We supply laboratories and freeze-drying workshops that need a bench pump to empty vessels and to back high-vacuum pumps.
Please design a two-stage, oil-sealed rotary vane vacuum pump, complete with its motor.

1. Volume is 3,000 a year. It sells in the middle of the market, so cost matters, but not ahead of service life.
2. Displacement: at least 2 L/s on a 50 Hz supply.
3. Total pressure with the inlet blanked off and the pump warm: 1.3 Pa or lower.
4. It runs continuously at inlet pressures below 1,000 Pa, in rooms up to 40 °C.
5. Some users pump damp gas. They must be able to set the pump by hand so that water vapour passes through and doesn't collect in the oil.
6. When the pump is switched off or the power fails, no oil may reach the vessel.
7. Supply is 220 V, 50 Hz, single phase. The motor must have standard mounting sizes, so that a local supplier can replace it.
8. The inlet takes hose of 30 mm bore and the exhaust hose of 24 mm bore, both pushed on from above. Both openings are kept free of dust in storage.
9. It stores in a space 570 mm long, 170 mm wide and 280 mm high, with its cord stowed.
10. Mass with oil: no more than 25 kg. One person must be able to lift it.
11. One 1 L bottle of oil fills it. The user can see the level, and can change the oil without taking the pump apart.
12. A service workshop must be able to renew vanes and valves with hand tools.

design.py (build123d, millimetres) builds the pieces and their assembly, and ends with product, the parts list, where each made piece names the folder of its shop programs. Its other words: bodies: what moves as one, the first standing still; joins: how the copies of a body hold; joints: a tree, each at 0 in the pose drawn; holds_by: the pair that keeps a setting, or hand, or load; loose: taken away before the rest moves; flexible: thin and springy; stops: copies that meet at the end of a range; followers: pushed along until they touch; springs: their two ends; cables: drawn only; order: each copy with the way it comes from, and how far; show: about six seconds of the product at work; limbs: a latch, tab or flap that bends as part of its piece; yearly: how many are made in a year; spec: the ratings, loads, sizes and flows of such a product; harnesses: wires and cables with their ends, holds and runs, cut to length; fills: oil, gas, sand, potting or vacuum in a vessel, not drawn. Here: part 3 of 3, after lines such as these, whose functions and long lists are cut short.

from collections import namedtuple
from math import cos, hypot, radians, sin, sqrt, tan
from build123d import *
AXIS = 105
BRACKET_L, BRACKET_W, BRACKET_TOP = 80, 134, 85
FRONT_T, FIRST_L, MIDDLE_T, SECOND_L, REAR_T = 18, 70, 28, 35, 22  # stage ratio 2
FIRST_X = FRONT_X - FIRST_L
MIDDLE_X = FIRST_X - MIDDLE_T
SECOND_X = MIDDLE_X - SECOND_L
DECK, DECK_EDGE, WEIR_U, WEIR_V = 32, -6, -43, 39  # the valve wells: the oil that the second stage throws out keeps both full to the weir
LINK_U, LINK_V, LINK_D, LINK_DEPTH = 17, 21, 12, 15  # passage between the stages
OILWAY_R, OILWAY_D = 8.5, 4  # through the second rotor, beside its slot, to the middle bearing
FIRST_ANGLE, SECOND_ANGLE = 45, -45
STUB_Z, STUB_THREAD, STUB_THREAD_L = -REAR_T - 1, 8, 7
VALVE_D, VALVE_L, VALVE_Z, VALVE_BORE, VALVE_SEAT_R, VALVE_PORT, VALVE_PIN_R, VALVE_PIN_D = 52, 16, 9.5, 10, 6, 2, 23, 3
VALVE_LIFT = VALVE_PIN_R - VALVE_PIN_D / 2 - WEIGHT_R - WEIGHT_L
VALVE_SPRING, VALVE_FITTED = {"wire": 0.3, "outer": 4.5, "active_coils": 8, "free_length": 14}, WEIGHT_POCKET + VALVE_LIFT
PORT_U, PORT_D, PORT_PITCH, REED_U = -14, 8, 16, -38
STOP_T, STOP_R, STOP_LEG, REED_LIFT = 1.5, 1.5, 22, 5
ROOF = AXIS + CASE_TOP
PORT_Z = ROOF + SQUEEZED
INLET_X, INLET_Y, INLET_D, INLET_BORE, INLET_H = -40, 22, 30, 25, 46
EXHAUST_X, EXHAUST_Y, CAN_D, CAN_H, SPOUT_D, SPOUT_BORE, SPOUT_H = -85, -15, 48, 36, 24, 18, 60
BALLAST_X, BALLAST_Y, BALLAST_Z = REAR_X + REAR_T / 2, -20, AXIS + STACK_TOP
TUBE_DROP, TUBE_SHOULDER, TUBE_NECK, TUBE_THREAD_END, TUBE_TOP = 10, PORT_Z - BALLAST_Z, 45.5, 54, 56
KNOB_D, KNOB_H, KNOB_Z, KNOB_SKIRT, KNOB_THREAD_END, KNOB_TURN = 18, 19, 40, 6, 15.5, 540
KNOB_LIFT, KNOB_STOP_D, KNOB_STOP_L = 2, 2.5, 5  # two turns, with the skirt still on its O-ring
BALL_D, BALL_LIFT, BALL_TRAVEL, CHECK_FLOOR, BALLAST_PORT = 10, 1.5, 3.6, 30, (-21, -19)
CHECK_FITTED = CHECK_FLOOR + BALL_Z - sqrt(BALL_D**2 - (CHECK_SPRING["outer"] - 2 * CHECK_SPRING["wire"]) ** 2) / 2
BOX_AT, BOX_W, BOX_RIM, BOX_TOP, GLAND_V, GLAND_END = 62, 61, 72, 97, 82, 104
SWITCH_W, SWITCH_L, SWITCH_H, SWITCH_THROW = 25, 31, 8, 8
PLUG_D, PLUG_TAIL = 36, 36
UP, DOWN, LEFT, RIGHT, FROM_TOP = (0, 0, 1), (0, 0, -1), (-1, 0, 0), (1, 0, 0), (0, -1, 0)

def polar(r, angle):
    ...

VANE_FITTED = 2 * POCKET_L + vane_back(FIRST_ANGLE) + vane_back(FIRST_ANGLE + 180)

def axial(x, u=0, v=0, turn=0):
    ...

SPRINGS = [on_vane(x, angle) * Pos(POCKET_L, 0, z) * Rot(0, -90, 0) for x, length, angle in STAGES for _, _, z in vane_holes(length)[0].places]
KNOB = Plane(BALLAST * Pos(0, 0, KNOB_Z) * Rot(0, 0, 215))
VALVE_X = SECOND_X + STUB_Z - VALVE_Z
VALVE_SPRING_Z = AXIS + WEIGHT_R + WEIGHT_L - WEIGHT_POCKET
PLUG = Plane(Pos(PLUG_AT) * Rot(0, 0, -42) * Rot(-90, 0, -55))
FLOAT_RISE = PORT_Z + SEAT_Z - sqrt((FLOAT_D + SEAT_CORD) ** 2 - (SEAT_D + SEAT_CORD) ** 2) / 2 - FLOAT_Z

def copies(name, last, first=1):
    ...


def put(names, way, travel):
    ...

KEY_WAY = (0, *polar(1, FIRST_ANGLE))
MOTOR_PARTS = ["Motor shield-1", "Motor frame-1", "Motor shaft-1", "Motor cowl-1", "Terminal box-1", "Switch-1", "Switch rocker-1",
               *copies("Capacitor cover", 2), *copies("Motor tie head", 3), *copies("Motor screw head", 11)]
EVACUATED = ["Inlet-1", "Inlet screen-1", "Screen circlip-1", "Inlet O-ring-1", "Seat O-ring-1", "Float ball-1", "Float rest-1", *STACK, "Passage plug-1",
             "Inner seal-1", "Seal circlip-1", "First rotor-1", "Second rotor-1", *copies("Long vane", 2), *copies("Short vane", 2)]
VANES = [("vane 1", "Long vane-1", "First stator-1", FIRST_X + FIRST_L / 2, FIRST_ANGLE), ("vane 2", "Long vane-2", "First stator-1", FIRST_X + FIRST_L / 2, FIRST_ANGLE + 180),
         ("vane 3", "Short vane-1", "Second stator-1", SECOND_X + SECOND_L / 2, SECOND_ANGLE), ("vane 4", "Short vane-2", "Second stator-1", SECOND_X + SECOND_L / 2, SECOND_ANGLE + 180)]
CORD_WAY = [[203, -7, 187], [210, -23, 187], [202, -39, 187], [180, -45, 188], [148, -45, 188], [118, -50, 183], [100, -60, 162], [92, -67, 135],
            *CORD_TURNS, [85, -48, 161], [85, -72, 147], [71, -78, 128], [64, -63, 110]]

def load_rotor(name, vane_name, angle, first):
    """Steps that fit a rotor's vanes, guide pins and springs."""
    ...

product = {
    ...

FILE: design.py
    "stops": [{"joint": "ballast", "at": 0, "between": ["Ballast seal-1", "Ballast tube-1"]},
              {"joint": "ballast", "at": 360 * KNOB_LIFT, "between": ["Knob stop screw-1", "Ballast tube-1"]},
              {"joint": "oil valve", "at": 0, "between": ["Oil valve tip-1", "Oil valve body-1"]},
              {"joint": "oil valve", "at": VALVE_LIFT, "between": ["Oil valve weight-1", "Oil valve pin-1"]},
              {"joint": "check valve", "at": 0, "between": ["Check ball-1", "Ballast tube-1"]},
              {"joint": "float", "at": 0, "between": ["Float ball-1", "Float rest-1"]},
              {"joint": "float", "at": FLOAT_RISE, "between": ["Float ball-1", "Seat O-ring-1"]},
              *[{"joint": f"reed {k}", "at": REED_LIFT, "between": [f"reed {k}", f"Reed stop-{k}"]} for k in (1, 2)]],
    "followers": [{"joint": body, "between": [name, ring], "toward": 1} for body, name, ring, _, _ in VANES],
    "springs": [*[{"copy": f"Vane spring-{k + 1}", "from": [f"vane {k // 2 * 2 + 1}", place.position], "to": [f"vane {k // 2 * 2 + 2}", (place * Pos(0, 0, VANE_FITTED)).position]} for k, place in enumerate(SPRINGS)],
                {"copy": "Oil valve spring-1", "from": ["weight", [VALVE_X, 0, VALVE_SPRING_Z]], "to": ["rotors", [VALVE_X, 0, VALVE_SPRING_Z + VALVE_FITTED]]},
                {"copy": "Check spring-1", "from": ["frame", [BALLAST_X, BALLAST_Y, BALLAST_Z - CHECK_FLOOR]], "to": ["check ball", [BALLAST_X, BALLAST_Y, BALLAST_Z - CHECK_FLOOR + CHECK_FITTED]]}],
    "harnesses": [{"name": "Mains cord",
                   "ends": {"motor": {"on": "Terminal box-1", "by": "lead", "at": [BRACKET_L + GLAND_END, 0, AXIS + GLAND_V], "out": RIGHT},
                            "plug": {"on": "Mains plug-1", "by": "mould", "at": PLUG.origin + PLUG.x_dir * PLUG_TAIL, "out": PLUG.x_dir}},
                   "runs": [{"via": ["motor", 1066, *CORD_WAY, "plug"], "dressed": True}],  # wound on by hand for storage and unwound for use
                   "cables": [{"kind": "3x0.75 black PVC cable", "d": 6, "from": "plug", "to": "motor",
                               "cores": [["L", "1", "1", "brown", 2.8], ["N", "2", "2", "blue", 2.8], ["PE", "3", "3", "green-yellow", 0]]}]}],
    "fills": [{"in": "Oil case-1", "of": "mineral oil", "litres": 0.7}],
    "order": [
        {"put": ["Bracket-1"]}, put("Base-1", DOWN, 20), put(copies("Base screw", 4), DOWN, 40),
        put(copies("Foot", 4), DOWN, 20), put(copies("Foot washer", 4), DOWN, 20), put(copies("Foot screw", 4), DOWN, 30),
        {"group": "first rotor", "steps": [*load_rotor("First rotor-1", "Long vane", FIRST_ANGLE, 1), put(copies("Drive pin", 2), LEFT, 20)]},
        {"group": "second rotor", "steps": load_rotor("Second rotor-1", "Short vane", SECOND_ANGLE, 3)},
        {"group": "weight", "steps": [{"put": ["Oil valve weight-1"]}, put("Oil valve tip-1", DOWN, 10)]},
        {"group": "oil valve", "steps": [{"put": ["Oil valve body-1"]}, put("@weight", UP, 30), put("Oil valve spring-1", UP, 30), put("Oil valve pin-1", LEFT, 20)]},
        {"group": "pumping unit", "steps": [  # a band holds the vanes in while each stator goes over them
            {"put": ["Front cover-1"]}, put("Inner seal-1", LEFT, 20), put("Seal circlip-1", LEFT, 20), put("@first rotor", LEFT, 80),
            put("First stator-1", LEFT, 110), put(copies("Front setting screw", 2), RIGHT, 30),
            put("Middle plate-1", LEFT, 40), put(copies("Setting screw", 2), LEFT, 40), put("Passage plug-1", (0, 1, 0), 20), put("@second rotor", LEFT, 30),
            put("Second stator-1", LEFT, 80), put(copies("Setting screw", 4, 3), LEFT, 50), put("Rear cover-1", LEFT, 40), put(copies("Setting screw", 6, 5), LEFT, 40),
            put(copies("Stud", 4), LEFT, 180), put(copies("Washer", 4), LEFT, 20), put(copies("Nut", 4), LEFT, 20),
            put("Shaft seal-1", RIGHT, 40), put("Rear seal-1", LEFT, 20), put("@oil valve", LEFT, 20),
            put(copies("Reed", 2), UP, 30), put(copies("Reed stop", 2), UP, 30), put(copies("Reed screw", 4), UP, 40),
            put("Splash baffle-1", UP, 20), put(copies("Baffle screw", 2), UP, 20), put("Float rest-1", UP, 30)]},
        put("Pump gasket-1", LEFT, 20), put("@pumping unit", LEFT, 60), put(copies("Washer", 8, 5), RIGHT, 10), put(copies("Pump bolt", 4), RIGHT, 32),
        put("Key-1", KEY_WAY, 8), put("Hub-1", RIGHT, 70), put("Set screw-1", KEY_WAY, 14), put("Spider-1", RIGHT, 50),
        put("Coupling guard-1", RIGHT, 75), put(copies("Guard screw", 2), RIGHT, 80),
        {"group": "drive", "steps": [{"put": MOTOR_PARTS}, put("Key-2", KEY_WAY, 8), put("Hub-2", LEFT, 40), put("Set screw-2", KEY_WAY, 14)]},
        put("@drive", RIGHT, 50), put(copies("Washer", 12, 9), LEFT, 10), put(copies("Motor bolt", 4), LEFT, 22),
        put("Case gasket-1", LEFT, 200), put("Oil case-1", LEFT, 200), put(copies("Case screw", 4), LEFT, 30),  # drawn tight only once the inlet has centred the case
        put(["Glass O-ring-1", "Drain washer-1"], LEFT, 20), put(["Sight glass bezel-1", "Sight glass-1"], LEFT, 20), put("Drain plug-1", LEFT, 20),
        put("Float ball-1", UP, 70), put(["Inlet gasket-1", "Canister gasket-1", "Ballast gasket-1"], UP, 20),
        {"group": "inlet", "steps": [{"put": ["Inlet-1"]}, put("Inlet O-ring-1", DOWN, 15), put("Seat O-ring-1", DOWN, 35), put("Inlet screen-1", UP, 60), put("Screen circlip-1", UP, 60)]},
        put("@inlet", UP, 60), put(copies("Inlet screw", 2), UP, 20),
        put("Mist baffle-1", UP, 20), put("Canister-1", UP, 40), put(copies("Canister washer", 2), UP, 30), put(copies("Canister screw", 2), UP, 50),
        put("Check spring-1", UP, 80), put("Check ball-1", UP, 70),
        {"group": "ballast valve", "steps": [{"put": ["Ballast tube-1"]}, put("Ballast flange-1", UP, 30), put("Ballast O-ring-1", DOWN, 15)]},  # brazed and plated before the ring goes on
        put("@ballast valve", UP, 60), put(copies("Ballast screw", 2), UP, 20), put("Ballast O-ring-2", UP, 20),
        {"group": "knob", "steps": [{"put": ["Ballast knob-1"]}, put("Ballast seal-1", DOWN, 20), put("Knob grip-1", UP, 30)]}, put("@knob", UP, 20), put("Knob stop screw-1", KNOB.y_dir, 10),
        put("Fill O-ring-1", UP, 20), put("Fill plug-1", UP, 20),
        put(copies("Handle spacer", 2), UP, 20), put("Handle-1", UP, 40), put(copies("Handle washer", 2), UP, 20), put(copies("Handle screw", 2), UP, 60), put("Nameplate-1", UP, 20),
        put(["Inlet cap-1", "Exhaust cap-1"], UP, 40),
        {"put": ["Mains plug-1"], "path": [[0, 0, 21], [0, -70, 0]]},
    ],
    "spec": {
        "size": [514, None, None], "grams": 22800, "volts": 220, "watts": 370, "rpm": 1400, "mbar": 0.013, "meets": ["air", "water vapour", "mineral oil"],
        "vacuum": EVACUATED, "wetted": [*EVACUATED, "Oil case-1", "Canister-1", "Mist baffle-1", "Splash baffle-1", *copies("Reed", 2), *copies("Reed stop", 2)],
        "mates": [["Inlet-1", "hose spigot 30", [INLET_X, INLET_Y, PORT_Z + INLET_H], UP], ["Canister-1", "hose spigot 24", [EXHAUST_X, EXHAUST_Y, PORT_Z + SPOUT_H], UP],
                  ["Bracket-1", "IEC 71 B14 input", [BRACKET_L, 0, AXIS], RIGHT], ["Motor shield-1", "IEC 71 B14 motor", [BRACKET_L, 0, AXIS], LEFT],  # the input's shaft bore is in Hub-2
                  ["Oil case-1", "M27x1.5"], ["Oil case-1", "M16x1.5"], ["Oil case-1", "M10x1"]],
        "loads": [{"joint": "shaft", "newton_metres": 2.5}, {"on": "Handle-1", "newtons": 225, "way": UP}],
        "flows": [{"of": "air", "bar": 1, "in": [INLET_X, INLET_Y, ROOF + INLET_H - 5], "out": [INLET_X, INLET_Y + 5, AXIS + 15], "open": {"float": 0}, "shut": {"float": FLOAT_RISE}},
                  {"of": "air", "bar": 1, "in": [FIRST_X + 5, -LINK_U, AXIS + LINK_V], "out": [MIDDLE_X - 5, LINK_U, AXIS + LINK_V], "bore": 8},
                  {"of": "air", "bar": 0.3, "in": [SECOND_X + (SECOND_L + PORT_PITCH) / 2, PORT_U, AXIS + DECK - 4], "out": [EXHAUST_X, EXHAUST_Y, ROOF + SPOUT_H - 5],
                   "open": {"reed 2": REED_LIFT}, "shut": {"reed 2": 0}},
                  {"of": "mineral oil", "bar": 1, "in": [SECOND_X + STUB_Z - VALVE_L + 0.5, 0, AXIS + VALVE_SEAT_R + 1], "out": axial(MIDDLE_X, *polar(OILWAY_R, SECOND_ANGLE + 90)).position,
                   "open": {"oil valve": VALVE_LIFT}, "shut": {"oil valve": 0}},
                  {"of": "air", "bar": 1, "in": [BALLAST_X, BALLAST_Y, BALLAST_Z + TUBE_TOP - 3], "out": [SECOND_X + 3, BALLAST_PORT[0], AXIS + BALLAST_PORT[1]],
                   "open": {"ballast": KNOB_TURN, "check valve": BALL_LIFT}, "shut": {"ballast": 0, "check valve": 0}}],
    },
    "show": [{"move": {"inlet cap": 45, "exhaust cap": 45}, "seconds": 1}, {"move": {"ballast": KNOB_TURN, "switch": SWITCH_THROW}, "seconds": 1},
             {"move": {"shaft": 360, "oil valve": VALVE_LIFT, "reed 1": REED_LIFT, "reed 2": REED_LIFT, "check valve": BALL_LIFT}, "seconds": 1, "steady": True},
             {"move": {"shaft": 1080, "reed 1": 0}, "seconds": 2, "steady": True},
             {"move": {"shaft": 1440, "oil valve": 0, "reed 2": 0, "check valve": 0, "ballast": 0}, "seconds": 1, "steady": True}],
}
